We run a chain of rice-bowl restaurants in Japan, with our own repair workshop, and staff now scoop every portion by hand. We need a countertop machine that keeps cooked rice hot, loosens it and drops a weighed portion into a bowl.

1. We take 1,200 machines a year for our own and franchised kitchens.
2. One filling is 9 kg of cooked rice, kept at 65 °C or more for two hours.
3. Portions run from 50 to 500 g, within 10 g of the set weight. A 250 g portion is in the bowl within 6 s.
4. Rice arrives loose, not pressed or lumped.
5. Our bowls have feet up to 130 mm across, rims up to 220 mm and heights up to 110 mm. No bowl, no rice.
6. On the counter there is room for 450 mm width and 600 mm depth. Height is at most 680 mm shut and 1,200 mm open. Two people must be able to lift it: 36 kg at most, empty.
7. It runs from a 100 V outlet, with a JIS C 8303 two-blade plug and separate earth lead, and draws no more than 360 W.
8. What handles the rice comes out without tools for the sink. The rest can be wiped, and spills stay away from the electrics.
9. A hand that opens the machine or reaches into it must find the drives stopped.
10. The lid stays up by itself and, when fully open, takes a 40 N push on its edge.
11. Staff choose among at least five set portions with one press of a wet finger, and can read the weight.
12. Our technicians must be able to change motors, heaters, boards and sensors with hand tools.
13. The maker should be an established builder of catering equipment, with machining, sheet metal, welding, finishing and assembly, and regular suppliers of castings, forgings, mouldings, extrusions, rubber, springs, gears, wiring and electronics.

The designer's answer:

**From kilograms to litres and seconds**

Loose cooked rice weighs about 0.68 kg per litre. A filling is therefore 13 litres and the largest portion 0.74 litre. Of the 6 s for a 250 g bowl, I allow 1.5 s for settling the scale and opening the outlet. That leaves 4.5 s, or 56 g/s.

**Hopper over the bowl**

A hopper beside the bowl would keep the machine low. But a 290 mm hopper and a 220 mm bowl already make 510 mm, against 450 mm allowed. So the hopper stands above, on a column behind the bowl, with the electrics in the column. The deck has a recess 10 mm deep that places the bowl.

**Moving sticky rice without an arch**

A belt under the hopper moves rice gently, but it has rollers and edges to wash. One screw in a round trough has neither. It is 90 mm across on a 36 mm root, with 48 mm pitch and a 6 mm flight. One turn sweeps 53.4 cm² × 4.2 cm = 224 cm³. At 30 rpm that is 76 g/s when full, so 73 % filling is enough.

The hopper's side walls slope at 45°, and a stirrer lies above the screw. A motor of its own would need another seal. Instead, four tines reach 22 mm into the screw's circle and the flight pushes them on, one turn in eight.

If all 90 N of rice rubbed at the screw's rim with a friction of 0.6, it would ask 90 × 0.6 × 0.045 = 2.4 N m. The motor gives 3.7 N m, and gears of 44 and 88 teeth make that about 7 N m. Sticky rice may use much of the margin.

**Combing it loose**

The screw delivers a packed plug 94 mm high. One rotor covering that height would be about 94 mm across and make the head deeper. Two 60 mm beaters, 62 mm apart one above the other, cover it in less depth. One worm-geared motor turns both the same way, at 200 and 250 rpm. The worm stops them quickly, so little rice trickles on.

**Weighing in a cup**

Metering by screw turns needs no scale, but filling varies with the rice. A scale under the bowl would see every knock and each bowl's own weight. So the rice falls into a cup of about one litre, which hangs on a 5 kg single-point load cell. The cup's floor is two halves that swing apart.

500 g puts 2.5 N on each half, at most 68 mm from its pivot: 0.33 N m for both. A spring shuts them with 1 N m. Toothed sectors tie the halves together, and an eccentric cam pushes them open. While opening, the lever turns at most 0.3° for each degree of the cam, so 1 N m asks 0.3 N m of a 0.7 N m motor. At rest the cam stands 3.5 mm clear, so no drive touches the weighed parts. Screw stops limit the cell's travel both ways.

**Heat through a washable hopper**

A heated metal hopper would need a wet connector. Mine is plain polypropylene and rests on the slopes of a fixed aluminium well, which carries two 100 W foil heaters. About 0.36 m² of hopper surface at 5 W/m²K and 45 K loses 81 W. Passing that through 3 mm of polypropylene over 0.072 m² of slope costs 17 K, so the well runs near 82 °C.

The well and a moulded liner at each end form a tub that drains through a collar into the cup. Spilt water runs off there. Two boots join the holes for the beaters' hubs to their bearing housings, as splashes would pass open holes. They are cut from silicone tube, which glue doesn't hold; so their bore is 33.6 mm, to grip the 34 mm housings, and they fit tightly in the holes.

**Frame, covers and how they are made**

At 1,200 a year, laser-cut and bent sheet suits the frame: no tools, and holes can move. Dry frame sheets are galvanised; most sheet near food or damp is stainless. The uprights stand 207 mm behind the front feet, so each front foot's 111 N bends the 3 mm base plate by 23 N m. A channel of S355 steel under each side takes about half, near 160 MPa. The channels are 9 mm high and leave 5 mm above the table for a sensor lead.

Covers, hopper, cup and liners are injection moulded. They need draft, even walls, and bosses with cored holes. The post for the cup's magnet widens from 11 mm toward the cup, as a thinner stalk would lock the mould's slide; a hollow that is open below keeps its walls near 2 mm. The screw is turned from acetal bar, because its solid core would sink in a mould. Short shafts are stainless; the feed gears are hobbed steel.

**Bought parts, wiring and interlocks**

Motors, bearings, seals, load cell, display, power supply, heaters and torque hinges are bought. Reed switches at lid and hopper cut the relay that feeds all motors. Three more, at the shutter halves and the cup, block screw and beaters. A light beam across the deck finds the bowl. The shell's leads part at one plug, with slack to lift the shell first.

**Assembly, washing and repair**

The machine is built upward: base with its deck, column, scale, column covers, upper deck with its drives, tub, then the upper covers. For washing, the stirrer lifts out. The screw slides 20 mm off its stub and comes out with the hopper. The beater unit slides 20 mm sideways and lifts out; cup and halves pull forward. The outlet's sleeve is then pushed up from below. Thumb screws hold the rest.

**Check against the brief**

1. Volume: the processes suit 1,200 a year.
2. Filling: about 13 litres to the brim, against 9 / 0.68 = 13.2 litres: not shown, as no margin is left. To be tested with very loose rice; if that doesn't fit, the hopper must grow taller, which adds 1.1 litres for each 10 mm. Two hours at 65 °C: to be tested.
3. 500 g fits the cup: met. Accuracy and the 6 s: to be tested.
4. Looseness: to be tested.
5. Bowls: met. The recess takes a 154 mm foot, the opening halves pass 123 mm above its floor, and the column stands 131 mm behind its centre. The beam stops rice without a bowl. The cup's axis lies 16 mm ahead of the recess's centre, so rice lands towards the front.
6. Size: met, at 399 mm over the sensors, 526 mm deep (about 577 mm with the cord's bend behind it), 610 mm high and about 1,046 mm open. The left sensor's lead is cut short enough to stay within 20 mm of the right sensor, which makes 419 mm; a loose loop would lie beyond the 450 mm allowed. Mass: met, about 32 kg.
7. Power: met. With screw and beaters at their current limits, 24 V × 5.7 A / 0.88 + 200 W = 355 W would leave only 5 W for the heaters' tolerance. So the controller switches the heaters off while the beaters run, which leaves 155 W. With the heaters on, the shutter's motor and the electronics add 24 V × 1.7 A / 0.88: 246 W in all. The plug is as asked.
8. Washing: met. Rice would pass the front liner's collar, which is only wiped in place, so a polypropylene sleeve that lifts out lines it. Its rim is sunk flush in the floor that the beater housing stands on and water drains over. It makes the outlet 3.4 mm narrower, and rice may hang there: to be tested. As that water can reach the cup, the liner's flame-retardant PBT still needs food approval. Splashes through open hub holes could reach the beater motor, so a straight silicone boot joins each hole to its bearing housing. It ends short of the housing's drain hole and can be wiped out from the tub; its tightness is to be tested.
9. Stopped drives: met for screw and beaters when lid, hopper or a shutter half is opened, or the cup is left out. Without the cup, fingers reach the beaters over the shut halves, so a magnet in it works a reed switch of its own. That switch sits 37 mm from the nearer half's magnet, against 14 mm for the half's own switch; by the cube of the distance it gets about an eighteenth of the field. That this cannot close it is to be tested. Missed for the shutter itself, which can nip a finger against the bay's side. A spring set to 1.5 N m, well clear of the closing spring's 1 N m, must join the cam's lever to its sector, so that a half yields to a finger; it asks 1.5 × 0.3 = 0.45 N m of the motor. A light gate at the sector must stop that motor when the sector lags behind; as this acts only at a touch, the force on a finger has to be tested.
10. Lid: about 1.7 kg at 0.2 m is 3.3 N m, against 3 N m of hinge friction. It stays up from about 25°; below that it sinks slowly. The 40 N push puts 34 MPa in each hinge arm and about 70 MPa in the root of each hinge post's horn, where the steel yields at 205 MPa: met. It tips with 42 N m, against an estimated 60 N m from the machine's weight; to be tested.
11. Panel: met, with seven keys and a display.
12. Repair: main and scale boards are reached from behind; the key board's sealing tape must be cut and renewed. Motors are reached after the covers come off, the beater motor only with the right side frame off as well. Sensors other than the thermistor: met, as all are screwed on. The bowl sensors come off from below, the others once the covers are off, the load cell with its whole scale. Heaters and thermistor: missed, since they are bonded to a well that is sealed into its liners. Screwed plates must clamp them on instead, within reach once a side frame is off; heat contact has to be tested. The beater motor leaves only about 6 mm below the right heater's pad, so where the screws go has to be worked out.
13. Maker: met. Sheet metal, turning, welding and assembly are such a builder's own work; mouldings, gears, springs and electronics come from its suppliers.

One more weak spot: a spoon caught in the stirrer bends a tine before the screw's motor trips. A tine yields at about 21.2 mm³ × 205 MPa / 58 mm = 75 N. This stays open: as the spoon may catch a driven tine itself, each of these four must become two arms, each on a joint of its own that yields below that force and springs back.

Three changes are not in the model that follows yet: the yielding shutter lever with its light gate, the clamped heaters and thermistor, and the stirrer's yielding arms. I hold back its release until all three are made.

design.py (build123d, millimetres) builds the pieces and their assembly, and ends with product, the parts list, where each made piece names the folder of its shop programs. Its other words: bodies: what moves as one, the first standing still; joins: how the copies of a body hold; joints: a tree, each at 0 in the pose drawn; stops: copies that meet at the end of a range; couples: gears, screws, belts and cables; followers: pushed along until they touch; springs: their two ends; cables: drawn only; order: each copy with the way it comes from, and how far; show: about six seconds of the product at work; pushed: stays until it is moved on; carries: the load of its use; yearly: how many are made in a year; spec: the ratings, loads, sizes and flows of such a product; aside: pushed off its place meanwhile; drives: what moves each axis; tools: tool points with their payload. Part 1 of 5:

FILE: design.py
"""Countertop rice portioning robot: heated hopper, feed screw, two beaters and a weighed shutter cup."""

from functools import cache
from math import acos, atan2, cos, degrees, hypot, pi, radians, sin, sqrt, tan

from build123d import *


# Covers, hopper and frame share the machine's own frame: origin on the table, front toward -y.
# Rotors, drive parts and repeated pieces have their own origin, with their axis along z.

# ---- Mouldings and screws in general
WALL, THIN_WALL, RIB = 3.0, 2.5, 2.0
DRAFT, COVER_DRAFT = tan(radians(0.7)), tan(radians(2))
LEAST_DRAFT = 0.8 * DRAFT
SEAM = 0.3
BOSS_D, PILOT_D = 8.6, 3.3  # for 4.2 tapping screws
SMALL_BOSS_D, SMALL_PILOT_D, SMALL_CLEAR = 5.2, 1.8, 2.7  # for 2.2 tapping screws
INSERT_BOSS_D, INSERT_D, INSERT_L = 9.6, 5, 8  # for heat-set inserts M4
CLEAR = {3: 3.4, 4: 4.5, 5: 5.5, 6: 6.6}
CLINCH = {3: (4.2, 6.3, 1.5), 4: (5.4, 7.9, 2.0), 5: (6.4, 8.7, 2.0), 6: (8.7, 11.0, 4.0)}  # hole, body, height
SHEET, PLATE, LIGHT_SHEET = 2.0, 3.0, 1.5

# ---- Plan outlines: half width, front, rear, radius of the bowed front, front and rear corner radii
DECK_PLAN = (197, -218, 263, 760, 49, 37)
BAND_PLAN = (195, -238, 263, 1500, 40, 32)
SHELL_PLAN = (180, -226, 247, 1700, 34, 21)

# ---- Base
FOOT_D, FOOT_H = 26, 14
FEET = [(x, y) for x in (-168, 168) for y in (-172, 236)]
PLATE_TOP = FOOT_H + PLATE
DECK_TOP, PLINTH_TOP, PLINTH_R, LIP_H = 35, 46, 10.5, 5
RECESS_Y, RECESS_R, RECESS_SLOPE, RECESS_FLOOR, RECESS_FLARE = -130, 95, 18, 25, 10
GRIP_Y, GRIP_LENGTH, GRIP_TOP = 88, 94, 27
DECK_WELLS = [(x, -23) for x in (-118, 118)]
DECK_BOSSES = [(-122, -150), (122, -150), (-182, 190), (182, 190)]
WELL_D, NARROW_WELL_D = 11, 9.5
RAIL, RAIL_SPAN, RAIL_SCREW_YS = (22, 9), (-190, 230), (-175, -105, -35)  # a channel under each side carries the uprights' load to the front feet; the left sensor's lead passes under it

# ---- Column and bowl bay
COLUMN_HALF, COLUMN_FRONT, COLUMN_REAR, COLUMN_R = 175, 3, 245, 20
KNEE_Z, KNEE_R = 155, 20
BAY_HALF, BAY_BOTTOM = COLUMN_HALF - COLUMN_R, PLINTH_TOP + 3 * SEAM
UPPER_DECK_Z = 312
UPPER_DECK_TOP = UPPER_DECK_Z + SHEET
CHEEK_FRONT, CHEEK_BOTTOM, CHEEK_SPLAY = -190, 177, 0.07
CHEEK_INNER, CHEEK_OUTER = (95, 106), (108, 145)  # at the cheek's lower and upper end
NICHE_Y, FORK_SLOT = -67, (84, 284)
KEEPER_X, KEEPER_Z = 114, 255
BAY_EARS = [(-159, -176), (159, -176), (-92, -180), (92, -180)]
SWITCH_X, SWITCH_Z, SWITCH_HOLE = 137, 184, (22, 28)
SPOT_Z, SPOT_D, SPOT_HOLE = 170, 12, 12.3
SIDE_BOSSES = [(75, 75), (215, 85), (215, 280), (-85, 282)]
SOCKET_Y, SOCKET_Z, SOCKET_D = 38, 104, 12

# ---- Band, shell, rim and lid
BAND_BOTTOM = 309
SHOULDER_Y, SHOULDER_Z, SHOULDER_ANGLE = -235, 379, 5
BAND_OPENING = (176.5, -201, 222)
BAND_WELLS = [(x, y) for x in (-140, 140) for y in (-211, 233)]
SHELL_TOP, RIM_TOP = 545, 555
SHELL_OPENING = (153, -192, 222)
SHELL_WINDOW = (156, 532)
RIM_WELLS = [(x, y) for x in (-163, 163) for y in (-150, 20, 190)]
RIM_RIBS = [-93, -37, 77, 133]
HINGE_Y, HINGE_Z, LID_OPEN = 235, 574, 92
HINGE_POST_X, HINGE_POST_SPAN, HINGE_POST_SCREWS = 157, (221, 242.5), [(200, 430), (200, 520)]
ARM_X, ARM_Z, ARM_DEPTH, HINGE_NOTCH = 161, 570, 28, (138, 167)
ARM_SCREWS = [(x, y) for x in (-152.5, 152.5) for y in (60, 185)]
HINGE_D, HINGE_L, HINGE_SPIGOT_D, HINGE_SHAFT_D = 12, 8, 10, 8
LID_STOP, LID_STOP_D = (-21, -9), 8.5  # a screw's head, from the hinge
LID_REST = (176.5, -170)
LID_BOTTOM, LID_TOP, LID_FRONT_R, LID_SIDE_R, LID_SINK = 556, 607, 35, 15, 1.5
FINGER_LIP = (62, -237)
BADGE_Y, BADGE_SIZE = -172, (47, 30)
VENTS = [(x, -135) for x in (-116, 116)]
VENT_SIZE, VENT_TOP, VENT_HOLE = (62, 40), 609.5, (52, 30)
LINER_Z = 563
LID_BOSSES = [(-167, -140), (167, -140), (-100, 231), (100, 231)]
GASKET_PLAN, GASKET_W, GASKET_LIP = (149, -183, 204, 17), 4, 6.5
LID_MAGNET, HOPPER_MAGNET, MAGNET_D, MAGNET_H = (100, -211), (-100, -201), 6, 3
MAGNET_BOSS_D, MAGNET_SKIN = 11, 0.75  # round a magnet that is moulded in
REED_Y, REED_PITCH = -207, 16
REED_X = 92  # the magnets of lid and hopper each stand over one end of their reed, so that the flux runs along its blades

# ---- Control panel
FASCIA_HALF, FASCIA_TOP = 173, 536
FIELD_HALF, OUTER_FIELD_HALF, FIELD_Z, FIELD_Y = 119, 152, (442, 528), -223
LEDGE_Y, LEDGE_Z, LEDGE_ANGLE, LEDGE_HALF, LEDGE_SPLAY = -263, 394, 48, 125, 0.66
KEY_PLATE, KEY_S, KEY_PLATE_T = (240, 39), 22.5, 1.6
KEY_D, KEY_PITCH, KEY_COUNT, KEY_DEPTH, KEY_LAMP = 21, 30, 7, 4.5, 6.8
KEY_SKIRT = KEY_DEPTH + 0.6  # squeezed by 0.6
KEY_XS = [(k - KEY_COUNT // 2) * KEY_PITCH for k in range(KEY_COUNT)]
KEY_BOARD, KEY_BOARD_S = (224, 26), 1.5
KEY_BOSSES = [(x, 9.5) for x in (-105, -45, 15, 75)] + [(x, -6.5) for x in (-75, -15, 45, 105)]
DISPLAY_Z, BEZEL, DISPLAY_WINDOW = 485, (116, 76, 9), (90, 40)
BEZEL_BOSSES = [(x, v) for x in (-51, 51) for v in (-31, 31)]
GRILLE_AT, GRILLE_SLOTS, GRILLE_SLOT_W, GRILLE_PITCH = (-91, 458), (13, 20, 20, 13), 2, 4.5
FASCIA_BOSSES = [(x, z) for x in (-136, 136) for z in (452, 515)]
BRACKET_Y = -198

# ---- Bowl sensors
SENSOR_X, SENSOR_Y, SENSOR_Z, SENSOR_SIZE = 183.5, -128, 39.5, (32, 54, 21)
SENSOR_PITCH, SENSOR_FOOT_X = 30, 181

# ---- Hopper, screw and beaters
SCREW_Z, SCREW_D, SCREW_ROOT, SCREW_PITCH, FLIGHT = 378, 90, 36, 48, 6
SCREW_TIP, FLIGHT_END = -74, 143
SCREW_SLIDE = 20  # pulled so far forward, the screw is off its stub and lifts out with the hopper
TROUGH_R = SCREW_D / 2 + 2
HOPPER_TOP, HOPPER_FLANGE_Z = RIM_TOP + WALL, RIM_TOP + 0.6  # the hopper lies on the well's slopes, which centre and heat it; its flange stands clear of the rim
HOPPER_MAGNET_Z = HOPPER_FLANGE_Z + MAGNET_SKIN
HOPPER_SECTION = [(47.5, 392), (143, 487.5), (145, HOPPER_TOP)]
HOPPER_FRONT = [(-92.2, 320), (-93.8, 446), (-178, 516), (-180, HOPPER_TOP)]
HOPPER_REAR = [(150, 320), (151.5, 440), (198, 486.5), (200, HOPPER_TOP)]
HOPPER_FLANGE = (160, -194, 213, 28)  # it passes the open lid
HOPPER_SEAL_HOLE, HOPPER_SEAL_Y = 44, 150.7
HANDLE, HANDLE_Y, HANDLE_TOP = (90, 26, 20), 15, 555
NOSE_Y, NOSE_HALF, NOSE_BOTTOM, MOUTH_D = -97, 50.5, SCREW_Z - TROUGH_R - WALL, 2 * TROUGH_R - 0.4
MOUTH_PLATE_Z, MOUTH_SCREWS = (322, 432), [(x, 335) for x in (-40.5, 40.5)]
MOUTH_EAR_X, MOUTH_EAR_Z, MOUTH_HUB_D, SPOKE_W = 66, (368, 395), 22, 5
TIP_PIN_D, TIP_PIN_L, TIP_BORE = 10, 40, 10.2  # dowel pin ISO 2338, on which the screw's tip runs
STIRRER_Y, STIRRER_Z, STIRRER_D, STIRRER_JOURNAL_D, STIRRER_SHOULDER, STIRRER_HALF = 2, 466, 14, 10, 105.8, 112
TINE_D, TINE_HOLE, TINE_L, SIDE_TINE_L, STIRRER_PHASE = 6, 6.1, 130, 100, 59
TINES = [(-12, 0), (4, 45), (-4, 90), (12, 135)]  # place along the shaft and angle; the screw's flight drives these, as a worm its wheel
SIDE_TINES = [(-64, 20), (-38, 110), (38, 65), (64, 155)]
CRADLE_X, CRADLE_W, CRADLE_TOP = 107.5, 30, 492
BEATER_Y, LOWER_BEATER_Z, UPPER_BEATER_Z = -138, 350, 412
BEATER_R, BLADE_W, BLADE_PITCH, BEATER_HUB_D, JOURNAL_D = 30, 9, 24, 21.5, 14
BEATER_SLIDE = 20  # pushed so far to the left, the beater unit is off its stubs and lifts out
CHAMBER_HALF, CHAMBER_R, CHAMBER_REAR, CHAMBER_REAR_R = 48, BEATER_R + 4, NOSE_Y - PLATE - SEAM, 17
CHAMBER_EARS = [(-178, 329), (-169, 445)]

# ---- The tub round them: the heated well and a liner at each end. It is wiped out from above, and drains through the outlet.
SLOPE_APEX = HOPPER_SECTION[0][1] - HOPPER_SECTION[0][0] - WALL * sqrt(2)  # where the hopper's outer slopes would meet
WELL_HALF, WELL_KNEE, WELL_FLOOR, WELL_EAVES, TUB_TOP = 48, 56, 324.5, 150.5, 539
WELL_SECTION = [(WELL_HALF, WELL_FLOOR), (WELL_KNEE, SLOPE_APEX + WELL_KNEE), (WELL_EAVES, SLOPE_APEX + WELL_EAVES), (WELL_EAVES, TUB_TOP)]
WELL_SPAN, LAP, LAP_GAP = (-92, 178), 8, 0.15
WELL_FEET = [(x, y) for x in (-38, 38) for y in (-60, 130)]
WELL_TIES, WELL_TIE_Z = (-40, 110), 505
TUB_FRONT, TUB_REAR, TUB_END_Y, TUB_SHELF_Z = -187, 207, WELL_SPAN[1], 456
POCKET_HALF, POCKET_FLOOR, POCKET_HUB_HOLE = 79, UPPER_DECK_TOP + WALL, 37
BOOT_SPAN = (80, 109.5)  # from the pocket's wall onto the beaters' bearing housings, short of their drain holes
POCKET_BOSSES = [(x, y) for x in (-76.5, 76.5) for y in (-160, -110)]
THRUST_RIBS, THRUST_RIB_TOP, EAR_PAD_X, HOUSING_LUG_X = (-30, 44), 430, 62, 22
OUTLET, COLLAR_Z = (CHAMBER_HALF + 0.5, BEATER_Y - CHAMBER_R, CHAMBER_REAR - WALL, 2), UPPER_DECK_Z - 2
SLEEVE_BORE, SLEEVE_RIM, SLEEVE_SEAT = (OUTLET[0] - 1.7, OUTLET[1] + 1.7, OUTLET[2] - 1.7, 4), 1.2, POCKET_FLOOR - 1.3  # the sleeve's rim lies 0.1 below the floor
HEATER, PAD, THERMOSTAT = (100, 220, 1.5), (122, 244, 8), (18, 34, 11)

# ---- Drives. Along a stub, z = 0 is the food side of its drive plate.
FEED_PLATE_Y, BEATER_PLATE_X = 198, 122
HEX_AF, HEX_END, HEX_L, HEX_POINT = 22, -40, 18, (16, 5)  # the screw's stub: hexagon 22 across flats, with a point of this diameter and length
HEX_GROOVE_D, HEX_GROOVE_W, HEX_GROOVE_Z, HEX_RING_CORD = 18.2, 3.2, HEX_END + 6, 2.5  # an O-ring 18 x 2.5 grips the socket's flats; its corners let the air out
DOG_D, DOG_L, DOG_Z, DOG_POINT = 4, 22, -33, 2  # a beater's stub is round, with a cross pin that finds a slot in the hub's crown
STUB_D, SEAL_D, SEAL_OD, SEAL_W = 12, 15, 24, 7  # shaft seal DIN 3760 15 x 24 x 7
BEARING_OD, BEARING_W = 28, 8  # bearing 6001
HOUSING_D, HOUSING_NOSE, FLANGE_D, FLANGE_TOP, FLANGE_PCD = 34, -19, 54, 8, 44
GEAR_Z, GEAR_W, KEY_W = 14, 12, 4  # key DIN 6885 4 x 4
MODULE, BACKLASH = 1.5, 0.2
FEED_TEETH, FEED_PINION_TEETH = 88, 44
UPPER_TEETH, LOWER_TEETH, BEATER_PINION_TEETH = 40, 32, 32
MOTOR_SHAFT_D, MOTOR_PILOT_D = 10, 24
FEED_CENTRES, FEED_DIP = MODULE * (FEED_TEETH + FEED_PINION_TEETH) / 2, 14
FEED_MOTOR = (-FEED_CENTRES * cos(radians(FEED_DIP)), SCREW_Z - FEED_CENTRES * sin(radians(FEED_DIP)))
FEED_MOTOR_HOLES = [(u * 70 / sqrt(8), v * 70 / sqrt(8)) for u in (-1, 1) for v in (-1, 1)]  # 60 square gearhead, PCD 70
UPPER_CENTRES, LOWER_CENTRES = (MODULE * (z + BEATER_PINION_TEETH) / 2 for z in (UPPER_TEETH, LOWER_TEETH))
BEATER_CENTRES = UPPER_BEATER_Z - LOWER_BEATER_Z
PINION_ANGLE = acos((LOWER_CENTRES**2 + BEATER_CENTRES**2 - UPPER_CENTRES**2) / (2 * LOWER_CENTRES * BEATER_CENTRES))
BEATER_MOTOR = (BEATER_Y + LOWER_CENTRES * sin(PINION_ANGLE), LOWER_BEATER_Z + LOWER_CENTRES * cos(PINION_ANGLE))
BEATER_MOTOR_HOLES = [(u, v) for u in (0, 38) for v in (-19, 19)]
FEED_FEET = [(x, 185) for x in (-118, -40, 45)]
BEATER_FEET = [(99, y) for y in (-160, -104, -80)]

# ---- Weighing cup and shutter
PIVOT_X, PIVOT_Z = 68, 252
SHUTTER_STOP = 50  # the cam opens each half by 47 degrees, a hand as far as this
CUP_Y, CUP_R, CUP_MOUTH_R = -146, 59, 70
BOWL = [(61, 0), (59.5, -17), (50, -37), (22, -68), (0, -79)]
SHAFT_D, HUB_D, FRONT_HUB, REAR_HUB, HUB_L = 8, 15, -200, -100, 14
REAR_HUB_END, HUB_CONE, SLOT_FLARE = -83, (10.6, 10), 3.2  # the rear hub's lead-ins for O-ring and cross pin
SHUTTER_MAGNET, SHUTTER_MAGNET_H = (14, -76.5), 5  # it works its reed through the niche's wall
CUP_MAGNET = (40, -72, 279)  # the end of its post; it stands over one end of its reed, well away from the shutter's magnets
TAB_L, COWL_R = 30, 12.5
ARM_RIBS = (-43, 48.5, 54.5)
# Behind the niche
SHAFT_SPAN, PIN_D, PIN_L, PIN_YS = (-205, 26), 3, 18, (-88, 12)
CARRIAGE_Y, CARRIAGE_TOP, CARRIAGE_BOTTOM, CARRIAGE_HALF = (-52, 8), 294, 238, 110
FORK_HALF, FORK_FRONT, FORK_TIP, BEAM_W = 78, -200, (14, 20), 46  # the tips' length, and the angle that they are bent down by
CELL, CELL_Y, CELL_HOLES, CELL_SPACER = (130, 25, 22), -23, (106, 15), 3  # single-point load cell, M6 on the usual 106 x 15
BEAM_TOP = CARRIAGE_TOP - SHEET - CELL[2] - 2 * CELL_SPACER
FORK_SCREWS = [(60, -38), (60, -6)]
STOP_X, UP_STOP_X, STOP_GAP = -50, -72, 0.4
FORK_STOP_Y, FORK_STOP_GAP = -76, 0.8  # stops ahead of the cell keep a push on cup or shutter from twisting it
FORK_DOWN_STOPS, FORK_UP_STOPS = ([(side * x, FORK_STOP_Y) for side in (-1, 1)] for x in (58, 72))
FORK_STOP_HOLE = 7  # the weighed fork stands clear of its down stops' shanks all round, and still meets their heads
SECTOR_Y, SECTOR_W, SECTOR_MODULE = 14, 8, 2
DRIVE_SECTOR_SHIFT = -0.5  # profile shift, in modules: it leaves the PA6 sector room to swell in damp air
LEVER_ANGLE, LEVER_L, LEVER_W = 35, 80, 13
SHUTTER_STOP_D, SHUTTER_STOP_L, SHUTTER_STOP_ALONG = 7.1, 16, 33
SHUTTER_STOP_AT = tuple(Vector(PIVOT_X, PIVOT_Z) + Vector((LEVER_W + SHUTTER_STOP_D) / 2, -SHUTTER_STOP_ALONG).rotate(Axis.Z, LEVER_ANGLE + SHUTTER_STOP))[:2]
SHUT_STOP_AT = tuple(Vector(PIVOT_X, PIVOT_Z) + Vector(28, 0).rotate(Axis.Z, 116.3))[:2]  # with a half taken off, the drive sector rests here, 1.5 degrees past shut
CAM_R, CAM_THROW, CAM_ALONG, CAM_GAP, CAM_SHAFT_D = 27, 19, 55, 3.5, 8  # at home the cam stands clear of the scale
CAM_ASIDE = LEVER_W / 2 + CAM_GAP + CAM_R - CAM_THROW
CAM_X = PIVOT_X + CAM_ALONG * sin(radians(LEVER_ANGLE)) - CAM_ASIDE * cos(radians(LEVER_ANGLE))
CAM_Z = PIVOT_Z - CAM_ALONG * cos(radians(LEVER_ANGLE)) - CAM_ASIDE * sin(radians(LEVER_ANGLE))
CAM_MOTOR_HOLES = [(CAM_X + u * 12.5, CAM_Z + v * 12.5) for u in (-1, 1) for v in (-1, 1)]
VANE_R, VANE_ARC, VANE_H, CAM_OPEN = 34, 20, 7.5, 225  # a vane on the cam's lobe breaks a beam at home, and another where the shutter is widest open
CAM_SENSOR_ANGLES = [LEVER_ANGLE + 180 + turn for turn in (0, CAM_OPEN)]
CAM_SENSOR_SCREW, CAM_SENSOR_PLUG = (0, 8), (0, -8)
# The spring shuts the cup with 1 N m, three times what 500 g of rice asks; its arm shortens as the cup opens
TAIL_R, TAIL_ANGLE, SPRING_Y, SPRING_D, SPRING_WIRE, POST_D = 30, 30, 28.3, 10, 1.4, 4
TAIL_AT = (-PIVOT_X - TAIL_R * cos(radians(TAIL_ANGLE)), PIVOT_Z + TAIL_R * sin(radians(TAIL_ANGLE)))
POST_AT, POST_END = (TAIL_AT[0], 171), SPRING_Y + SPRING_D / 2 + 1
HOOK_REACH, HOOK_EYE = (POST_D + SPRING_WIRE) / 2, SPRING_D - 2 * SPRING_WIRE
SPRING_FITTED = TAIL_AT[1] - POST_AT[1] + 2 * HOOK_REACH

# ---- Frame and electrics
UPRIGHT_X, UPRIGHT_FRONT, UPRIGHT_REAR, FLANGE_X, FRAME_SCREW_X = 160, 14, 241, 135, 144
FOOT_SCREW_YS, DECK_SCREW_YS = (35, 125, 215), (-50, 75, 200)
SIDE_FRAME_X, SIDE_FRAME_SPAN = 174, (-190, 215)
BULKHEAD_Y, BULKHEAD_Z = 36, (122, 242)
BULKHEAD_SCREWS = [(50, 145), (50, 220)]
BEAM_SCREWS = [(CELL_Y - 9, 248), (CELL_Y + 9, 248)]
PANEL_SCREWS = [(x, z) for x in (-145, 145) for z in (68, 200)]
GLAND_AT, FUSE_AT = (110, 178), (110, 228)
GROMMETS, GROMMET_HOLE = [(-112, 58), (-78, 58), (104, 62)], 22
BOARD_T, STANDOFF_L = 1.6, 10
MAIN_BOARD, MAIN_BOARD_AT = (170, 104), (-55, 182)
MAIN_HOLES = [(u, v) for u in (-80, 0, 80) for v in (-47, 47)]
SCALE_BOARD, SCALE_BOARD_AT = (56, 34), (105, 146)
SCALE_HOLES = [(u, v) for u in (-24, 24) for v in (-13, 13)]
MAIN_PLUGS = {"feed": (63, 39), "warmth": (46, 39), "display": (31, 39), "keys": (13, 39), "guard": (-13, 39), "scale": (-29, 39), "cam": (-45, 39), "beater": (-63, 39),
              "heater": (46, -39), "spot": (31, -39), "power": (13, -39), "outlet": (-32, -39), "bowl": (-45, -39), "shutter": (-63, -39)}
SCALE_PLUGS, KEY_PLUG = {"cell": (-21, 0), "main": (21, 0)}, (-60, 5)
SUPPLY_AT, SUPPLY_HOLES = (-51, 156), (-39, 39)
FILTER_AT, FILTER_HOLES = (92, 190), (-30, 30)
RELAY_AT, RELAY_HOLES = (-70, 78), (-24, 24)
TERMINAL_AT, TERMINAL_HOLES = (80, 103), (-44, 44)
EARTH_AT, WELL_EARTH, PANEL_EARTH = (110, 224), (100, 360), (60, 178)
SADDLE_X, SADDLE_Y, HARNESS_Y, UPRIGHT_SADDLE, SADDLE_HOLE = -118, -40, -125, (145, 180), 4.8

UP = (Align.CENTER, Align.CENTER, Align.MIN)
DOWN = (Align.CENTER, Align.CENTER, Align.MAX)
SHOULDER = Plane((0, SHOULDER_Y, SHOULDER_Z), (1, 0, 0), (0, -sin(radians(SHOULDER_ANGLE)), cos(radians(SHOULDER_ANGLE))))
LEDGE = Plane((0, LEDGE_Y, LEDGE_Z), (1, 0, 0), (0, -sin(radians(LEDGE_ANGLE)), cos(radians(LEDGE_ANGLE))))
KEYS = Plane(LEDGE.from_local_coords((0, KEY_S, 0)), LEDGE.x_dir, LEDGE.z_dir)


def level(z):
    return Plane.XY.offset(z)


def across(y):
    """The upright plane at y, with x and z as its coordinates; its normal points to the front."""
    return Plane.XZ.offset(-y)


def along(x):
    """The upright plane at x, with y and z as its coordinates; its normal points to the right."""
    return Plane.YZ.offset(x)


def on_slope(x, z):
    """The plane of the bay's sloping wall at that place, with its normal pointing out."""
    return Plane((x, COLUMN_FRONT - 1.5 + KNEE_Z - z, z), (1, 0, 0), (0, -1, -1))


# ======== Sketches and bodies that several pieces share


def plan(sizes, z, inset=0.0, front_inset=None):
    """A cover's outline from above: straight sides and back, a bowed front and four round corners."""
    half, front, rear, bow, front_r, rear_r = sizes
    ahead = inset if front_inset is None else front_inset
    with BuildSketch(level(z)) as outline:
        with Locations((0, rear - inset)):
            Rectangle(2 * (half - inset), 600, align=(Align.CENTER, Align.MAX))
        with Locations((0, front + ahead + bow - inset)):
            Circle(bow - inset, mode=Mode.INTERSECT)
        fillet(outline.vertices().group_by(Axis.Y)[0], max(front_r - inset, 3))
        fillet(outline.vertices().group_by(Axis.Y)[-1], max(rear_r - inset, 3))
    return outline.sketch


def oblong(half, front, rear, radius, z, inset=0.0):
    with BuildSketch(level(z)) as outline:
        with Locations((0, (front + rear) / 2)):
            RectangleRounded(2 * (half - inset), rear - front - 2 * inset, radius - inset)
    return outline.sketch


def drafted(sizes, z0, z1, inset=0.0, lean=DRAFT):
    """A block on an oblong that narrows from z0 to z1; a negative lean widens it."""
    with BuildPart() as block:
        loft([oblong(*sizes, z0, inset), oblong(*sizes, z1, inset + lean * abs(z1 - z0))], ruled=True)
    return block.part


def boss(start, way, length, d=BOSS_D, lean=DRAFT):
    """A drafted round boss, from its free end toward its root."""
    return Solid.make_cone(d / 2, d / 2 + lean * length, length, Plane(start, z_dir=way))


def pilot_hole(start, way, length, d=PILOT_D):
    """A cored hole for a tapping screw; it has its size halfway along the thread."""
    lean = 0.8 * DRAFT
    return boss(start, way, length, d + 2 * lean * min(length / 2, 5), -lean)


def rod(start, way, length, d):
    return Solid.make_cylinder(d / 2, length, Plane(start, z_dir=way))


def rib(start, end, z0, z1, thick=RIB):
    """An upright rib between two points of the plan, thinnest at its free edge z0."""
    turn = degrees(atan2(end[1] - start[1], end[0] - start[0]))
    length, grow = hypot(end[0] - start[0], end[1] - start[1]), 2 * DRAFT * abs(z1 - z0)
    with BuildPart() as wall:
        for z, more in ((z0, 0), (z1, grow)):
            with BuildSketch(level(z)):
                with Locations(((start[0] + end[0]) / 2, (start[1] + end[1]) / 2)):
                    Rectangle(length + more, thick + more, rotation=turn)
        loft(ruled=True)
    return wall.part


def rounded_polygon(plane, corners, inset=0.0):
    """A polygon of (u, v) or (u, v, radius) corners, drawn in by inset."""
    with BuildSketch(plane) as outline:
        Polygon(*[c[:2] for c in corners], align=None)
        for c in (c for c in corners if len(c) > 2):
            fillet(outline.vertices().sort_by_distance((*c[:2], 0))[0], c[2])
        if inset:
            offset(amount=-inset, kind=Kind.INTERSECTION)
    return outline.sketch


def mirrored(half):
    """The corners of a whole section from those of its right half."""
    return [*half, *[(-c[0], *c[1:]) for c in reversed(half) if c[0]]]


# ======== Base and column covers

COLUMN_PLAN = (COLUMN_HALF, COLUMN_FRONT, COLUMN_REAR, COLUMN_R)


def recess_outline(z, inset):
    r, flare = RECESS_R - inset, radians(RECESS_FLARE)
    x, y = r * cos(flare), RECESS_Y + r * sin(flare)
    with BuildSketch(level(z)) as outline:
        with BuildLine():
            ThreePointArc((x, y), (0, RECESS_Y + r), (-x, y))
            Polyline((-x, y), (-x - (y + 240) * tan(flare), -240), (x + (y + 240) * tan(flare), -240), (x, y))
        make_face()
    return outline.sketch


@cache
def deck_body(inset=0.0):
    """The base deck as a solid: slab, plinth and bowl recess. With an inset, the room under it."""
    top, rise = DECK_TOP - inset, DECK_TOP - RECESS_FLOOR
    with BuildPart() as body:
        loft([plan(DECK_PLAN, FOOT_H - bool(inset), inset), plan(DECK_PLAN, top, inset + 0.75)], ruled=True)
        fillet(body.edges().group_by(Axis.Z)[-1], 4.5 - inset)
        add(drafted(COLUMN_PLAN, top, PLINTH_TOP + 10, inset - 0.15))
        fillet([e for e in body.edges().filter_by_position(Axis.Z, top - 0.01, top + 0.01) if abs(e.center().X) < COLUMN_HALF + 1 and -1 < e.center().Y < COLUMN_REAR + 1], PLINTH_R + inset)
        split(bisect_by=level(PLINTH_TOP - inset), keep=Keep.BOTTOM)
        loft([recess_outline(RECESS_FLOOR - inset, RECESS_SLOPE - inset / 4), recess_outline(top + rise / 5, -RECESS_SLOPE / 5 - inset / 4)], ruled=True, mode=Mode.SUBTRACT)
    return body.part


def grip_notch():
    y0, y1 = GRIP_Y - GRIP_LENGTH / 2, GRIP_Y + GRIP_LENGTH / 2
    return rounded_polygon(Plane.YZ, [(y0 - 2, FOOT_H - 2), (y1 + 2, FOOT_H - 2), (y1 - 13, GRIP_TOP, 8), (y0 + 13, GRIP_TOP, 8)])


@cache
def make_base_deck():
    with BuildPart() as deck:
        add(deck_body())
        add(deck_body(WALL), mode=Mode.SUBTRACT)
        # The lip that locates the column's covers, open behind for the rear panel
        add(drafted(COLUMN_PLAN, PLINTH_TOP - 1, PLINTH_TOP + LIP_H, WALL + 0.6))
        with Locations((0, COLUMN_REAR, PLINTH_TOP)):
            Box(2 * BAY_HALF + 10, 40, 10, align=UP, mode=Mode.SUBTRACT)
        add(drafted(COLUMN_PLAN, PLINTH_TOP + LIP_H + 1, DECK_TOP - 10, 2 * WALL), mode=Mode.SUBTRACT)
        extrude(grip_notch(), amount=DECK_PLAN[0] + 1, both=True, mode=Mode.SUBTRACT)
        for x, y in DECK_BOSSES:
            add(boss((x, y, PLATE_TOP), (0, 0, 1), DECK_TOP - PLATE_TOP - 0.9))
            add(pilot_hole((x, y, PLATE_TOP), (0, 0, 1), DECK_TOP - PLATE_TOP - WALL), mode=Mode.SUBTRACT)
        for x, y in DECK_WELLS:
            add(boss((x, y, PLATE_TOP), (0, 0, 1), DECK_TOP - PLATE_TOP - 1, WELL_D + 2 * RIB))
            add(boss((x, y, DECK_TOP), (0, 0, -1), DECK_TOP - PLATE_TOP - THIN_WALL, WELL_D, -DRAFT), mode=Mode.SUBTRACT)
            add(rod((x, y, PLATE_TOP), (0, 0, 1), 5, CLEAR[4]), mode=Mode.SUBTRACT)
    return deck.part


@cache
def column_side_body(inset=0.0):
    """The right side of the column as a solid, longer than the cover at both ends."""
    top = UPPER_DECK_Z + 60
    corners = [(COLUMN_FRONT, -20), (COLUMN_REAR, -20), (COLUMN_REAR, top), (COLUMN_FRONT + KNEE_Z - top, top), (COLUMN_FRONT, KNEE_Z, KNEE_R)]
    with BuildPart() as body:
        extrude(rounded_polygon(along(BAY_HALF - 5), corners, inset), amount=COLUMN_R + 5 - inset, dir=(1, 0, 0))
        fillet([e for e in body.edges().group_by(Axis.X)[-1] if 0 < e.center().Z < top - 10], COLUMN_R - inset)
    return body.part


def side_cover(socket):
    with BuildPart() as cover:
        add(column_side_body())
        add(column_side_body(WALL), mode=Mode.SUBTRACT)
        with Locations((BAY_HALF + SEAM, 0, PLINTH_TOP + SEAM)):
            Box(30, 600, UPPER_DECK_Z - PLINTH_TOP - 2 * SEAM, align=(Align.MIN, Align.CENTER, Align.MIN), mode=Mode.INTERSECT)
        for y, z in SIDE_BOSSES:
            add(boss((UPRIGHT_X, y, z), (1, 0, 0), COLUMN_HALF - UPRIGHT_X - 1))
            add(pilot_hole((UPRIGHT_X, y, z), (1, 0, 0), COLUMN_HALF - UPRIGHT_X - THIN_WALL), mode=Mode.SUBTRACT)
        if socket:
            add(rod((COLUMN_HALF, SOCKET_Y, SOCKET_Z), (-1, 0, 0), 5, SOCKET_D + 0.3), mode=Mode.SUBTRACT)
    return cover.part


@cache
def make_right_side_cover():
    return side_cover(socket=True)


@cache
def make_left_side_cover():
    with BuildPart() as cover:
        add(side_cover(socket=False))
        mirror(about=Plane.YZ, mode=Mode.REPLACE)
    return cover.part


def cheek_x(face, y, z):
    """Where a cheek's inner or outer face lies."""
    splay = CHEEK_SPLAY if face == CHEEK_OUTER else -DRAFT
    return face[0] + (face[1] - face[0]) * (z - CHEEK_BOTTOM) / (UPPER_DECK_Z - CHEEK_BOTTOM) + splay * (y - CHEEK_FRONT)


def cheek_outline(z, inset):
    front, rear = CHEEK_FRONT - DRAFT * (z - KEEPER_Z) + inset, 10 + inset
    inner, outer = ([(cheek_x(face, y, z) + way * inset, y) for y in (front, rear)] for face, way in ((CHEEK_INNER, 1), (CHEEK_OUTER, -1)))
    return rounded_polygon(level(z), [(*inner[0], 3.5 - inset), (*outer[0], 3.5 - inset), outer[1], inner[1]])


def niche_outline(z, inset, rear, front=-260):
    return rounded_polygon(level(z), mirrored([(cheek_x(CHEEK_INNER, y, z) + inset, y) for y in (front, rear)]))


@cache
def bay_body(inset=0.0, half=BAY_HALF + 20):
    """All that lies behind the bay wall's face: upright wall, slope, two cheeks and the niche between them."""
    top, low, knee = UPPER_DECK_Z + 10, PLINTH_TOP - 10, COLUMN_FRONT - 1.5
    corners = [(knee + DRAFT * (KNEE_Z - low), low), (80, low), (80, top + 20), (knee + KNEE_Z - top - 20, top + 20), (knee, KNEE_Z, KNEE_R)]
    thin = inset * THIN_WALL / WALL
    with BuildPart() as body:
        extrude(rounded_polygon(Plane.YZ, corners, inset), amount=half, both=True)
        loft([niche_outline(z, thin, NICHE_Y + inset) for z in (CHEEK_BOTTOM, top + 30)], ruled=True, mode=Mode.SUBTRACT)
        cheek = loft([cheek_outline(CHEEK_BOTTOM + thin, thin), cheek_outline(top, thin)], ruled=True, mode=Mode.PRIVATE)
        add([cheek, mirror(cheek, Plane.YZ, mode=Mode.PRIVATE)])
    return body.part


def fork_slot(front=NICHE_Y - 2):
    half, z = FORK_SLOT
    return rounded_polygon(across(front), mirrored([(half, z, 3), (half + 2, UPPER_DECK_Z + 10)]))


@cache
def make_bay_wall():
    with BuildPart() as wall:
        add(bay_body())
        add(bay_body(WALL, BAY_HALF + 30), mode=Mode.SUBTRACT)
        extrude(rounded_polygon(across(12), mirrored([(BAY_HALF, BAY_BOTTOM), (BAY_HALF, UPPER_DECK_Z)])), amount=220, dir=(0, -1, 0), mode=Mode.INTERSECT)
        extrude(fork_slot(), amount=8, dir=(0, 1, 0), mode=Mode.SUBTRACT)
        for x, y in BAY_EARS:
            root = (cheek_x(CHEEK_INNER, y, UPPER_DECK_Z) + 1.5 if abs(x) < CHEEK_INNER[1] else cheek_x(CHEEK_OUTER, y, UPPER_DECK_Z) - 2) * x / abs(x)
            with BuildSketch(level(UPPER_DECK_Z)):
                with Locations((x, y)):
                    Circle(8)
                with Locations(((x + root) / 2, y)):
                    Rectangle(abs(x - root), 16)
                with Locations((x, y)):
                    Circle(CLEAR[4] / 2, mode=Mode.SUBTRACT)
            extrude(amount=-WALL)
        add(bay_openings(), mode=Mode.SUBTRACT)
    return wall.part


SHUTTER_MAGNET_Z = PIVOT_Z - MAGNET_SKIN - SHUTTER_MAGNET_H
OUTLET_REEDS = [(side * SHUTTER_MAGNET[0], SHUTTER_MAGNET_Z + SHUTTER_MAGNET_H / 2) for side in (-1, 1)]  # behind the niche, facing the shut halves' magnets
OUTLET_REEDS += [(CUP_MAGNET[0], CUP_MAGNET[2] - REED_PITCH / 2)]  # and the cup's
OUTLET_REED_SCREWS = [(x, z + k * REED_PITCH / 2) for x, z in OUTLET_REEDS for k in (-1, 1)]


def bay_openings():
    """Holes for the shutter shafts, the reed switches' screws, the power switch and the spotlight."""
    shafts = [rod((x, NICHE_Y + 6, PIVOT_Z), (0, -1, 0), 10, PIN_L + 3) for x in (-PIVOT_X, PIVOT_X)]
    switch = on_slope(SWITCH_X, SWITCH_Z).offset(-WALL - 0.5) * Solid.make_box(*SWITCH_HOLE, WALL + 1, Plane((-SWITCH_HOLE[0] / 2, -SWITCH_HOLE[1] / 2, 0)))
    spot = Solid.make_cylinder(SPOT_HOLE / 2, WALL + 1, on_slope(0, SPOT_Z).offset(-WALL - 0.5))
    reeds = [rod((x, NICHE_Y + 6, z), (0, -1, 0), 10, CLEAR[3]) for x, z in OUTLET_REED_SCREWS]
    return [*shafts, *reeds, switch, spot]


# ======== Band, shell and rim


def shoulder_z(y):
    return SHOULDER_Z + (y - SHOULDER_Y) * tan(radians(SHOULDER_ANGLE))


@cache
def band_body(inset=0.0):
    height = 125
    with BuildPart() as body:
        loft([plan(BAND_PLAN, BAND_BOTTOM - bool(inset), inset), plan(BAND_PLAN, BAND_BOTTOM + height, inset + COVER_DRAFT * height)], ruled=True)
        split(bisect_by=SHOULDER.offset(-inset), keep=Keep.BOTTOM)
        fillet(body.faces().sort_by(Axis.Z)[-1].edges(), 4 - inset)
    return body.part


@cache
def shell_body(inset=0.0, bottom=370, top=SHELL_TOP):
    with BuildPart() as body:
        loft([plan(SHELL_PLAN, z, inset - COVER_DRAFT * (SHELL_TOP - z)) for z in (bottom, top)], ruled=True)
    return body.part


def band_opening():
    half, front, rear = BAND_OPENING
    return rounded_polygon(level(BAND_BOTTOM + 40), mirrored([(half, front, 8), (half, rear, 8), (110, rear, 8), (95, rear + 16, 8)]))


@cache
def make_waist_band():
    with BuildPart() as lip:  # stands inside the shell, at the sides and behind
        add(shell_body(WALL + 0.4, top=440))
        loft([plan(SHELL_PLAN, z, inset) for z, inset in ((360, 1.7), (450, 0.7))], ruled=True, mode=Mode.SUBTRACT)
        split(bisect_by=SHOULDER.offset(4), keep=Keep.BOTTOM)
        split(bisect_by=SHOULDER.offset(-1), keep=Keep.TOP)
        split(bisect_by=across(BAND_OPENING[1] + 20), keep=Keep.BOTTOM)
    with BuildPart() as band:
        add(band_body())
        add(band_body(WALL), mode=Mode.SUBTRACT)
        add(lip.part)
        extrude(band_opening(), amount=100, dir=(0, 0, 1), mode=Mode.SUBTRACT)
        for x, y in BAND_WELLS:
            depth = shoulder_z(y) - UPPER_DECK_TOP
            add(boss((x, y, UPPER_DECK_TOP), (0, 0, 1), depth - 1.5, NARROW_WELL_D + 2 * RIB))
            add(boss((x, y, UPPER_DECK_TOP + WALL), (0, 0, 1), depth, NARROW_WELL_D), mode=Mode.SUBTRACT)
            add(rod((x, y, UPPER_DECK_TOP), (0, 0, 1), 5, CLEAR[4]), mode=Mode.SUBTRACT)
    return band.part


def shell_window():
    half, top = SHELL_WINDOW
    return rounded_polygon(across(-195), mirrored([(half + 9, 360), (half, top, 5)]))


def post_slots(z):
    """Where the lid's hinge posts pass through shell and rim."""
    front, rear = HINGE_POST_SPAN[0] - 1.5, HINGE_POST_SPAN[1] + 0.8
    with BuildSketch(level(z)) as slots:
        with Locations(*[(side * (HINGE_POST_X + PLATE / 2), (front + rear) / 2) for side in (-1, 1)]):
            RectangleRounded(PLATE + 2, rear - front, 1)
    return slots.sketch


REED_SCREWS = [(x + k * REED_PITCH / 2, REED_Y) for x in (-REED_X, REED_X) for k in (-1, 1)]


@cache
def make_upper_shell():
    with BuildPart() as shell:
        add(shell_body())
        add(shell_body(WALL, 360, SHELL_TOP - WALL), mode=Mode.SUBTRACT)
        split(bisect_by=SHOULDER.offset(SEAM), keep=Keep.TOP)
        extrude(shell_window(), amount=50, dir=(0, -1, 0), mode=Mode.SUBTRACT)
        extrude(oblong(*SHELL_OPENING, 20, SHELL_TOP), amount=-WALL, mode=Mode.SUBTRACT)
        extrude(post_slots(SHELL_TOP), amount=-WALL, mode=Mode.SUBTRACT)
        with Locations(level(SHELL_TOP)):
            with Locations(*RIM_WELLS):
                Hole(CLEAR[4] / 2, WALL)
            with Locations(*REED_SCREWS):
                Hole(CLEAR[3] / 2, WALL)
            with Locations((0, REED_Y)):  # for the reed switches' leads
                Hole(4, WALL)
    return shell.part


RIM_OPENING = (WELL_EAVES, TUB_FRONT - 0.5, HOPPER_REAR[-1][0] + 4.5, 5)


@cache
def make_rim():
    with BuildPart() as rim:
        add(shell_body(0, SHELL_TOP + SEAM, RIM_TOP))
        fillet(rim.edges().group_by(Axis.Z)[-1], 1)
        add(shell_body(WALL, SHELL_TOP, RIM_TOP - WALL), mode=Mode.SUBTRACT)
        add(drafted(RIM_OPENING, RIM_TOP - 1, SHELL_TOP + 1, -THIN_WALL))
        add(drafted(RIM_OPENING, SHELL_TOP, RIM_TOP + 1, 0, -DRAFT), mode=Mode.SUBTRACT)
        for x, y in RIM_WELLS:
            add(boss((x, y, SHELL_TOP), (0, 0, 1), RIM_TOP - SHELL_TOP - 1, NARROW_WELL_D + 2 * RIB))
            add(boss((x, y, SHELL_TOP + THIN_WALL), (0, 0, 1), 10, NARROW_WELL_D), mode=Mode.SUBTRACT)
            add(rod((x, y, SHELL_TOP), (0, 0, 1), 5, CLEAR[4]), mode=Mode.SUBTRACT)
        add(rib((-HINGE_NOTCH[0], SHELL_PLAN[2] - 3), (HINGE_NOTCH[0], SHELL_PLAN[2] - 3), HINGE_Z - 12.5, RIM_TOP - 1, THIN_WALL))  # closes the gap under the lid's back
        for side in (-1, 1):
            for y in RIM_RIBS:  # they pass a lean on the rim to the shell and the side frames
                add(rib((side * (RIM_OPENING[0] + 1.5), y), (side * (SHELL_PLAN[0] - 2), y), SHELL_TOP, RIM_TOP - WALL + 0.5))
            x, y = side * LID_REST[0], LID_REST[1]
            add(rib((x, y - 8), (x, y + 8), LID_BOTTOM, RIM_TOP - 0.5, WALL))  # the shut lid rests here
        extrude(post_slots(RIM_TOP), amount=-WALL, mode=Mode.SUBTRACT)
    return rim.part


# ======== Lid


@cache
def lid_body(inset=0.0):
    """A large round in front runs out into small ones at the sides and behind."""
    front_r, side_r, sections = LID_FRONT_R - inset, LID_SIDE_R - inset, []
    top, start = LID_TOP - inset, LID_TOP - LID_FRONT_R
    heights = [start + front_r * sin(radians(a)) / sin(radians(82)) for a in (0, 9, 18, 26, 34, 42, 50, 58, 66, 74, 82)]
    for z in [LID_BOTTOM - bool(inset), *heights]:
        lean = inset + 0.3 + COVER_DRAFT * (min(z, top - 5) - SHELL_TOP) * 0.8
        ahead, aside = (r - sqrt(r**2 - (max(z - top + r, 0) * sin(radians(82))) ** 2) for r in (front_r, side_r))
        sections.append(plan((SHELL_PLAN[0], SHELL_PLAN[1] - 2, *SHELL_PLAN[2:]), z, lean + aside, lean + ahead))
    with BuildPart() as body:
        loft(sections[:2], ruled=True)
        loft(sections[1:])
    return body.part


def lid_field(z, grow):
    """The sunk field of the lid, which curves round the badge."""
    corners = mirrored([(0, -133 - grow, 60 + grow), (68, -170 - grow, 40), (153 + grow, -165 - grow, 18 + grow), (153 + grow, 221 + grow, 16 + grow)])
    return rounded_polygon(level(z), corners)


def hinge_relief():
    """What the lid's rear wall leaves free to swing over the rim, with a notch for each hinge."""
    y, (inner, outer) = SHELL_PLAN[2], HINGE_NOTCH
    with BuildPart() as relief:
        extrude(rounded_polygon(Plane.YZ, [(HINGE_Y - 10, LID_BOTTOM - 1), (y + 5, LID_BOTTOM - 1), (y + 5, LID_BOTTOM + 11)]), amount=SHELL_PLAN[0] + 2, both=True)
        notches = [(outer + 2, LID_BOTTOM - 1), (outer, HINGE_Z + 13), (inner, HINGE_Z + 13), (inner - 1, HINGE_Z - 3)]
        extrude(rounded_polygon(across(HINGE_Y + 3), mirrored(notches)), amount=y + 2 - HINGE_Y, dir=(0, 1, 0))
    return relief.part


@cache
def make_lid():
    under = LID_TOP - WALL
    with BuildPart() as lid:
        add(lid_body())
        add(lid_body(WALL), mode=Mode.SUBTRACT)
        loft([lid_field(under + 0.5, 3.5), lid_field(under - LID_SINK, -0.5)], ruled=True)
        loft([lid_field(LID_TOP + 0.5, 2.5), lid_field(LID_TOP - LID_SINK, -2)], ruled=True, mode=Mode.SUBTRACT)
        with BuildSketch(level(LID_BOTTOM)):  # finger lip
            with BuildLine():
                half, tip = FINGER_LIP
                ThreePointArc((-half, -225), (0, tip), (half, -225))
                Line((-half, -225), (half, -225))
            make_face()
        extrude(amount=WALL, dir=(0, 0, 1))
        for x, y in LID_BOSSES:
            start = (x, y, LINER_Z + THIN_WALL)
            add(boss(start, (0, 0, 1), LID_TOP - LINER_Z, INSERT_D + 2 * RIB, 0.8 * DRAFT) & lid_body(WALL / 2))
            add(pilot_hole(start, (0, 0, 1), LID_TOP - LINER_Z, INSERT_D - 0.15) & lid_body(WALL - 0.3), mode=Mode.SUBTRACT)
            add(rod(start, (0, 0, 1), INSERT_L + 1, INSERT_D), mode=Mode.SUBTRACT)
        for x, y in ARM_SCREWS:
            add(boss((x, y, ARM_Z + SHEET), (0, 0, 1), under + 0.4 - ARM_Z - SHEET))
            add(pilot_hole((x, y, ARM_Z + SHEET), (0, 0, 1), under - LID_SINK - ARM_Z - SHEET), mode=Mode.SUBTRACT)
        add(boss((*LID_MAGNET, LID_BOTTOM + 1), (0, 0, 1), 48, 9.6) & lid_body(WALL / 2))
        add(rod((*LID_MAGNET, LID_BOTTOM), (0, 0, 1), 4, MAGNET_D + 0.15), mode=Mode.SUBTRACT)
        add(pilot_hole((*LID_MAGNET, LID_BOTTOM), (0, 0, 1), 50, 5.4) & lid_body(WALL + 0.2), mode=Mode.SUBTRACT)
        add(hinge_relief(), mode=Mode.SUBTRACT)
        with BuildSketch(level(LID_TOP - LID_SINK)):
            with Locations(*VENTS):
                RectangleRounded(*VENT_HOLE, 8)
        extrude(amount=-WALL, mode=Mode.SUBTRACT)
        with BuildSketch(level(LID_TOP)):
            with Locations((0, BADGE_Y)):
                Ellipse(BADGE_SIZE[0] / 2 + 0.2, BADGE_SIZE[1] / 2 + 0.2)
        extrude(amount=-0.6, mode=Mode.SUBTRACT)
        add(rod((0, BADGE_Y, LID_TOP), (0, 0, -1), 1.2, 6), mode=Mode.SUBTRACT)  # takes the badge's gate scar
    return lid.part


@cache
def make_badge():
    a, b = (size / 2 for size in BADGE_SIZE)
    with BuildPart() as badge:
        for z, inset in ((0, 0), (1.2, 0.3), (2.1, 2.5), (2.6, 8)):
            with BuildSketch(level(z)):
                Ellipse(a - inset * 1.4, b - inset)
        loft()
    return badge.part


VENT_SPIGOT = (VENT_HOLE[0] / 2, -VENT_HOLE[1] / 2, VENT_HOLE[1] / 2, 8)


@cache
def make_vent_cap():
    height, face = VENT_TOP - LID_TOP + LID_SINK, (VENT_SIZE[0] / 2, -VENT_SIZE[1] / 2, VENT_SIZE[1] / 2, 13)
    with BuildPart() as cap:
        add(drafted(face, 0, height - 1, lean=0.05))
        loft([oblong(*face, height - 1, 0.05 * (height - 1)), oblong(*face, height, 2.5)], ruled=True)
        add(drafted(VENT_SPIGOT, 0, -WALL, 0.15))
        add(drafted(VENT_SPIGOT, -WALL, height - RIB, 1.8), mode=Mode.SUBTRACT)
        with BuildSketch(level(height)):
            with GridLocations(12, 0, 4, 1):
                SlotOverall(21, 4.5, rotation=90)
        extrude(amount=-RIB, mode=Mode.SUBTRACT)
    return cap.part


# ======== Control panel


@cache
def ledge_body(inset=0.0):
    reach, slope = 44, tan(radians(LEDGE_ANGLE))
    side = [(LEDGE_Y, LEDGE_Z - 2.5), (LEDGE_Y + reach, LEDGE_Z - 5), (LEDGE_Y + reach, LEDGE_Z + reach * slope), (LEDGE_Y, LEDGE_Z)]
    if inset:
        tip = LEDGE_Y + (inset / cos(radians(LEDGE_ANGLE)) + inset - 1.5) / slope
        side = [(tip, LEDGE_Z - 2.7 + inset), (LEDGE_Y + reach + 8, LEDGE_Z - 5.5 + inset), (LEDGE_Y + reach + 8, LEDGE_Z - 1.5 + inset + (LEDGE_Y + reach + 8 - tip) * slope), (tip, LEDGE_Z - 1.5 + inset)]
    half = LEDGE_HALF - inset * hypot(1, LEDGE_SPLAY)
    with BuildPart() as body:
        extrude(rounded_polygon(Plane.YZ, side), amount=170, both=True)
        extrude(rounded_polygon(level(380), mirrored([(half, LEDGE_Y), (half + LEDGE_SPLAY * 60, LEDGE_Y + 60)])), amount=80, dir=(0, 0, 1), mode=Mode.INTERSECT)
        if not inset:
            fillet([e for e in body.edges() if e.center().Y < LEDGE_Y + reach - 1], 1.1)
    return body.part


def display_field(y, grow):
    low, high = FIELD_Z
    return rounded_polygon(across(y), mirrored([(FIELD_HALF + grow, low - grow, 2 + grow), (FIELD_HALF + grow, high + grow, 2 + grow)]))


@cache
def fascia_body(inset=0.0):
    """The fascia's face and all behind it: bowed like the shell, with the display's field sunk in it and the ledge on it."""
    with BuildPart() as body:
        add(shell_body(inset - THIN_WALL - 0.1))
        loft([display_field(FIELD_Y + inset, inset - 0.5), display_field(FIELD_Y - 14, inset + 2.5)], ruled=True, mode=Mode.SUBTRACT)
        add(ledge_body(inset))
        if not inset:
            with BuildPart(mode=Mode.SUBTRACT):  # a shallow field on each side of the display's
                extrude(rounded_polygon(across(-200), mirrored([(OUTER_FIELD_HALF, FIELD_Z[0] + 3, 3), (OUTER_FIELD_HALF, FIELD_Z[1] - 2, 3)])), amount=50, dir=(0, -1, 0))
                add(shell_body(0.8 - THIN_WALL - 0.1), mode=Mode.SUBTRACT)
    return body.part

@cache
def make_fascia():
    outline = mirrored([(FASCIA_HALF + 5, shoulder_z(-214) + 0.5, 5), (FASCIA_HALF, FASCIA_TOP, 5)])
    with BuildPart() as fascia:
        add(fascia_body())
        add(fascia_body(THIN_WALL), mode=Mode.SUBTRACT)
        extrude(rounded_polygon(across(-200), outline), amount=70, dir=(0, -1, 0), mode=Mode.INTERSECT)
        low, high = (LEDGE.from_local_coords((0, s, 0)).Z for s in (KEY_S - 17, KEY_S + 16.5))
        extrude(rounded_polygon(across(-225), mirrored([(KEY_BOARD[0] / 2 + 2, low, 2), (KEY_BOARD[0] / 2 + 2, high, 2)])), amount=40, dir=(0, -1, 0), mode=Mode.SUBTRACT)
        with BuildSketch(across(FIELD_Y)):
            with Locations((0, DISPLAY_Z)):
                RectangleRounded(DISPLAY_WINDOW[0] + 10, DISPLAY_WINDOW[1] + 10, 2)
                with Locations(*BEZEL_BOSSES):
                    Circle(SMALL_CLEAR / 2)
            for k, length in enumerate(GRILLE_SLOTS):  # lets the beeper's sound out
                with Locations((GRILLE_AT[0], GRILLE_AT[1] + (k - (len(GRILLE_SLOTS) - 1) / 2) * GRILLE_PITCH)):
                    SlotOverall(length, GRILLE_SLOT_W)
        extrude(amount=-THIN_WALL, mode=Mode.SUBTRACT)
        for x, z in FASCIA_BOSSES:
            length = BRACKET_Y - SHELL_PLAN[1] - x**2 / (2 * SHELL_PLAN[3]) + COVER_DRAFT * (SHELL_TOP - z)
            add(boss((x, BRACKET_Y, z), (0, -1, 0), length + 0.5, BOSS_D - 1))
            add(pilot_hole((x, BRACKET_Y, z), (0, -1, 0), length - 0.5), mode=Mode.SUBTRACT)
    return fascia.part


BEZEL_PLAN = (BEZEL[0] / 2, -BEZEL[1] / 2, BEZEL[1] / 2, 3.5)


@cache
def make_bezel():
    depth = BEZEL[2]
    with BuildPart() as bezel:
        add(drafted(BEZEL_PLAN, 0, depth, lean=COVER_DRAFT))
        fillet(bezel.edges().group_by(Axis.Z)[-1], 1)
        add(drafted(BEZEL_PLAN, 0, depth - RIB, RIB, COVER_DRAFT), mode=Mode.SUBTRACT)
        add(drafted((DISPLAY_WINDOW[0] / 2, -DISPLAY_WINDOW[1] / 2, DISPLAY_WINDOW[1] / 2, 1), depth - RIB, depth, lean=-0.4), mode=Mode.SUBTRACT)
        for u, v in BEZEL_BOSSES:
            add(boss((u, v, 0), (0, 0, 1), depth - 1, SMALL_BOSS_D))
            add(pilot_hole((u, v, 0), (0, 0, 1), depth - RIB, SMALL_PILOT_D), mode=Mode.SUBTRACT)
    return bezel.part


@cache
def make_key_plate():
    with BuildPart() as plate:
        with BuildSketch():
            RectangleRounded(*KEY_PLATE, 3)
            with Locations(*[(x, 0) for x in KEY_XS]):
                Circle(KEY_D / 2 + 0.2, mode=Mode.SUBTRACT)
        extrude(amount=KEY_PLATE_T)
        for u, v in KEY_BOSSES:
            add(boss((u, v, -KEY_DEPTH), (0, 0, 1), KEY_DEPTH, SMALL_BOSS_D - 0.6))
            add(pilot_hole((u, v, -KEY_DEPTH), (0, 0, 1), KEY_DEPTH + 0.9, SMALL_PILOT_D), mode=Mode.SUBTRACT)
    return plate.part


@cache
def make_button():
    """A silicone key: its skirt is clamped between plate and board, and its crown flexes onto the switch."""
    r, top = KEY_D / 2, KEY_PLATE_T + 2
    with BuildPart() as button:
        with BuildSketch(Plane.XZ):
            with BuildLine():
                ThreePointArc((0, top), (r / 2, top - 0.3), (r - 0.5, top - 1.2))
                Polyline((r - 0.5, top - 1.2), (r, top - 1.8), (r, 0), (r + 1, 0), (r + 1, -KEY_SKIRT), (r - 0.5, -KEY_SKIRT), (r - 1.2, 1), (2.4, 1), (2, 2.8 - KEY_DEPTH), (0, 2.8 - KEY_DEPTH), (0, top))
            make_face()
        revolve(axis=Axis.Z)
        add(rod((0, KEY_LAMP, top - 1.5), (0, 0, 1), 2, 3.6), mode=Mode.SUBTRACT)  # the lamp's window
    return button.part


@cache
def sensor_cover_body(inset=0.0):
    width, length, height = SENSOR_SIZE
    with BuildPart() as body:
        add(drafted((width / 2, -length / 2, length / 2, 3), -bool(inset), height - inset, inset, 0.02))
        ends = mirrored([(length / 2 + 0.4, -5), (length / 2 - 0.8, height, 8)])
        extrude(rounded_polygon(Plane.YZ, ends, inset), amount=width, both=True, mode=Mode.INTERSECT)
    return body.part


def sensor_window():
    return rounded_polygon(along(-SENSOR_SIZE[0] / 2 + 4), mirrored([(18.5, -1), (17.5, 16, 2)]))


@cache
def make_sensor_cover():
    with BuildPart() as cover:
        add(sensor_cover_body())
        add(sensor_cover_body(RIB), mode=Mode.SUBTRACT)
        extrude(sensor_window(), amount=6, dir=(-1, 0, 0), mode=Mode.SUBTRACT)
    return cover.part


# ======== Weighing cup and shutter; their origin lies on the cup's axis, at the height of the pivots

CUP_SEAT, CUP_TOP, COWL_HALF = CARRIAGE_TOP + SHEET - PIVOT_Z, BAND_BOTTOM - 3 - PIVOT_Z, CUP_Y - FRONT_HUB - 5  # the cup slides out 3 under the band


def cup_bore(inset=0.0, below=0.0, above=0.0):
    r = CUP_R - RIB + inset
    corners = [(0, 1 - below), (r, 1 - below), (r + 2.5, CUP_SEAT + 1), (CUP_MOUTH_R - RIB + inset, CUP_TOP - 2), (CUP_MOUTH_R - RIB + inset + 0.1, CUP_TOP + above), (0, CUP_TOP + above)]
    with BuildPart() as bore:
        revolve(rounded_polygon(Plane.XZ, corners), Axis.Z)
    return bore.part


def cup_post():
    """It holds the cup's magnet out toward the niche's wall. It widens toward the cup, so that the rear slide can draw; the lower mould half forms its hollow."""
    x, y, z = CUP_MAGNET[0], CUP_MAGNET[1] - CUP_Y, CUP_MAGNET[2] - PIVOT_Z
    with BuildPart() as post:
        for back in (0, 40):
            width = MAGNET_BOSS_D + 2 * DRAFT * back
            with BuildSketch(across(y - back)):
                with Locations((x, z)):
                    RectangleRounded(width, width, 1)
        loft(ruled=True)
        add(rib((x, y - 42), (x, y - MAGNET_H - 3), z + MAGNET_BOSS_D / 2 - RIB, z - 7, MAGNET_BOSS_D - 2 * RIB), mode=Mode.SUBTRACT)
        add([rod((x, y - MAGNET_SKIN, z), (0, -1, 0), MAGNET_H, MAGNET_D), rod((x, y, z), (0, -1, 0), 1, 3)], mode=Mode.SUBTRACT)  # the magnet clings to a steel pin in the mould
    return post.part


@cache
def make_cup():
    with BuildPart() as cowl:  # covers a shutter shaft and its hubs
        for way in (1, -1):
            add(boss((PIVOT_X, way * COWL_HALF, 0), (0, -way, 0), COWL_HALF, 2 * COWL_R))
            add(boss((PIVOT_X, 0, 0), (0, way, 0), COWL_HALF + 1, 2 * COWL_R - 5), mode=Mode.SUBTRACT)
        split(bisect_by=level(1), keep=Keep.TOP)
    with BuildPart() as cup:
        add(cup_bore(RIB))
        with BuildSketch(level(CUP_SEAT)):  # the flange that lies on the fork
            Circle(CUP_MOUTH_R + 2)
        extrude(amount=RIB)
        add([cowl.part, mirror(cowl.part, Plane.YZ, mode=Mode.PRIVATE)])
        add(cup_post())
        add(cup_bore(0), mode=Mode.SUBTRACT)
    return cup.part


def bowl_body(inset=0.0):
    """The shut shutter as one solid."""
    points = [(r - inset * k, z + inset * m) for (r, z), (k, m) in zip(BOWL, ((1, 0), (0.96, 0.25), (0.8, 0.6), (0.58, 0.82), (0, 1)))]
    with BuildPart() as bowl:
        with BuildSketch(Plane.XZ):
            with BuildLine():
                Spline(points, tangents=((-0.04, -1), (-1, 0)))
                Polyline(points[-1], (0, 0), points[0])
            make_face()
        revolve(axis=Axis.Z, revolution_arc=360)
    return bowl.part.rotate(Axis.Z, 180)


SPLIT = Plane((0.05, 0, BOWL[-1][1]), (0, 1, 0), (1, 0, -DRAFT * 0.8))
TAB_Y = FRONT_HUB - CUP_Y
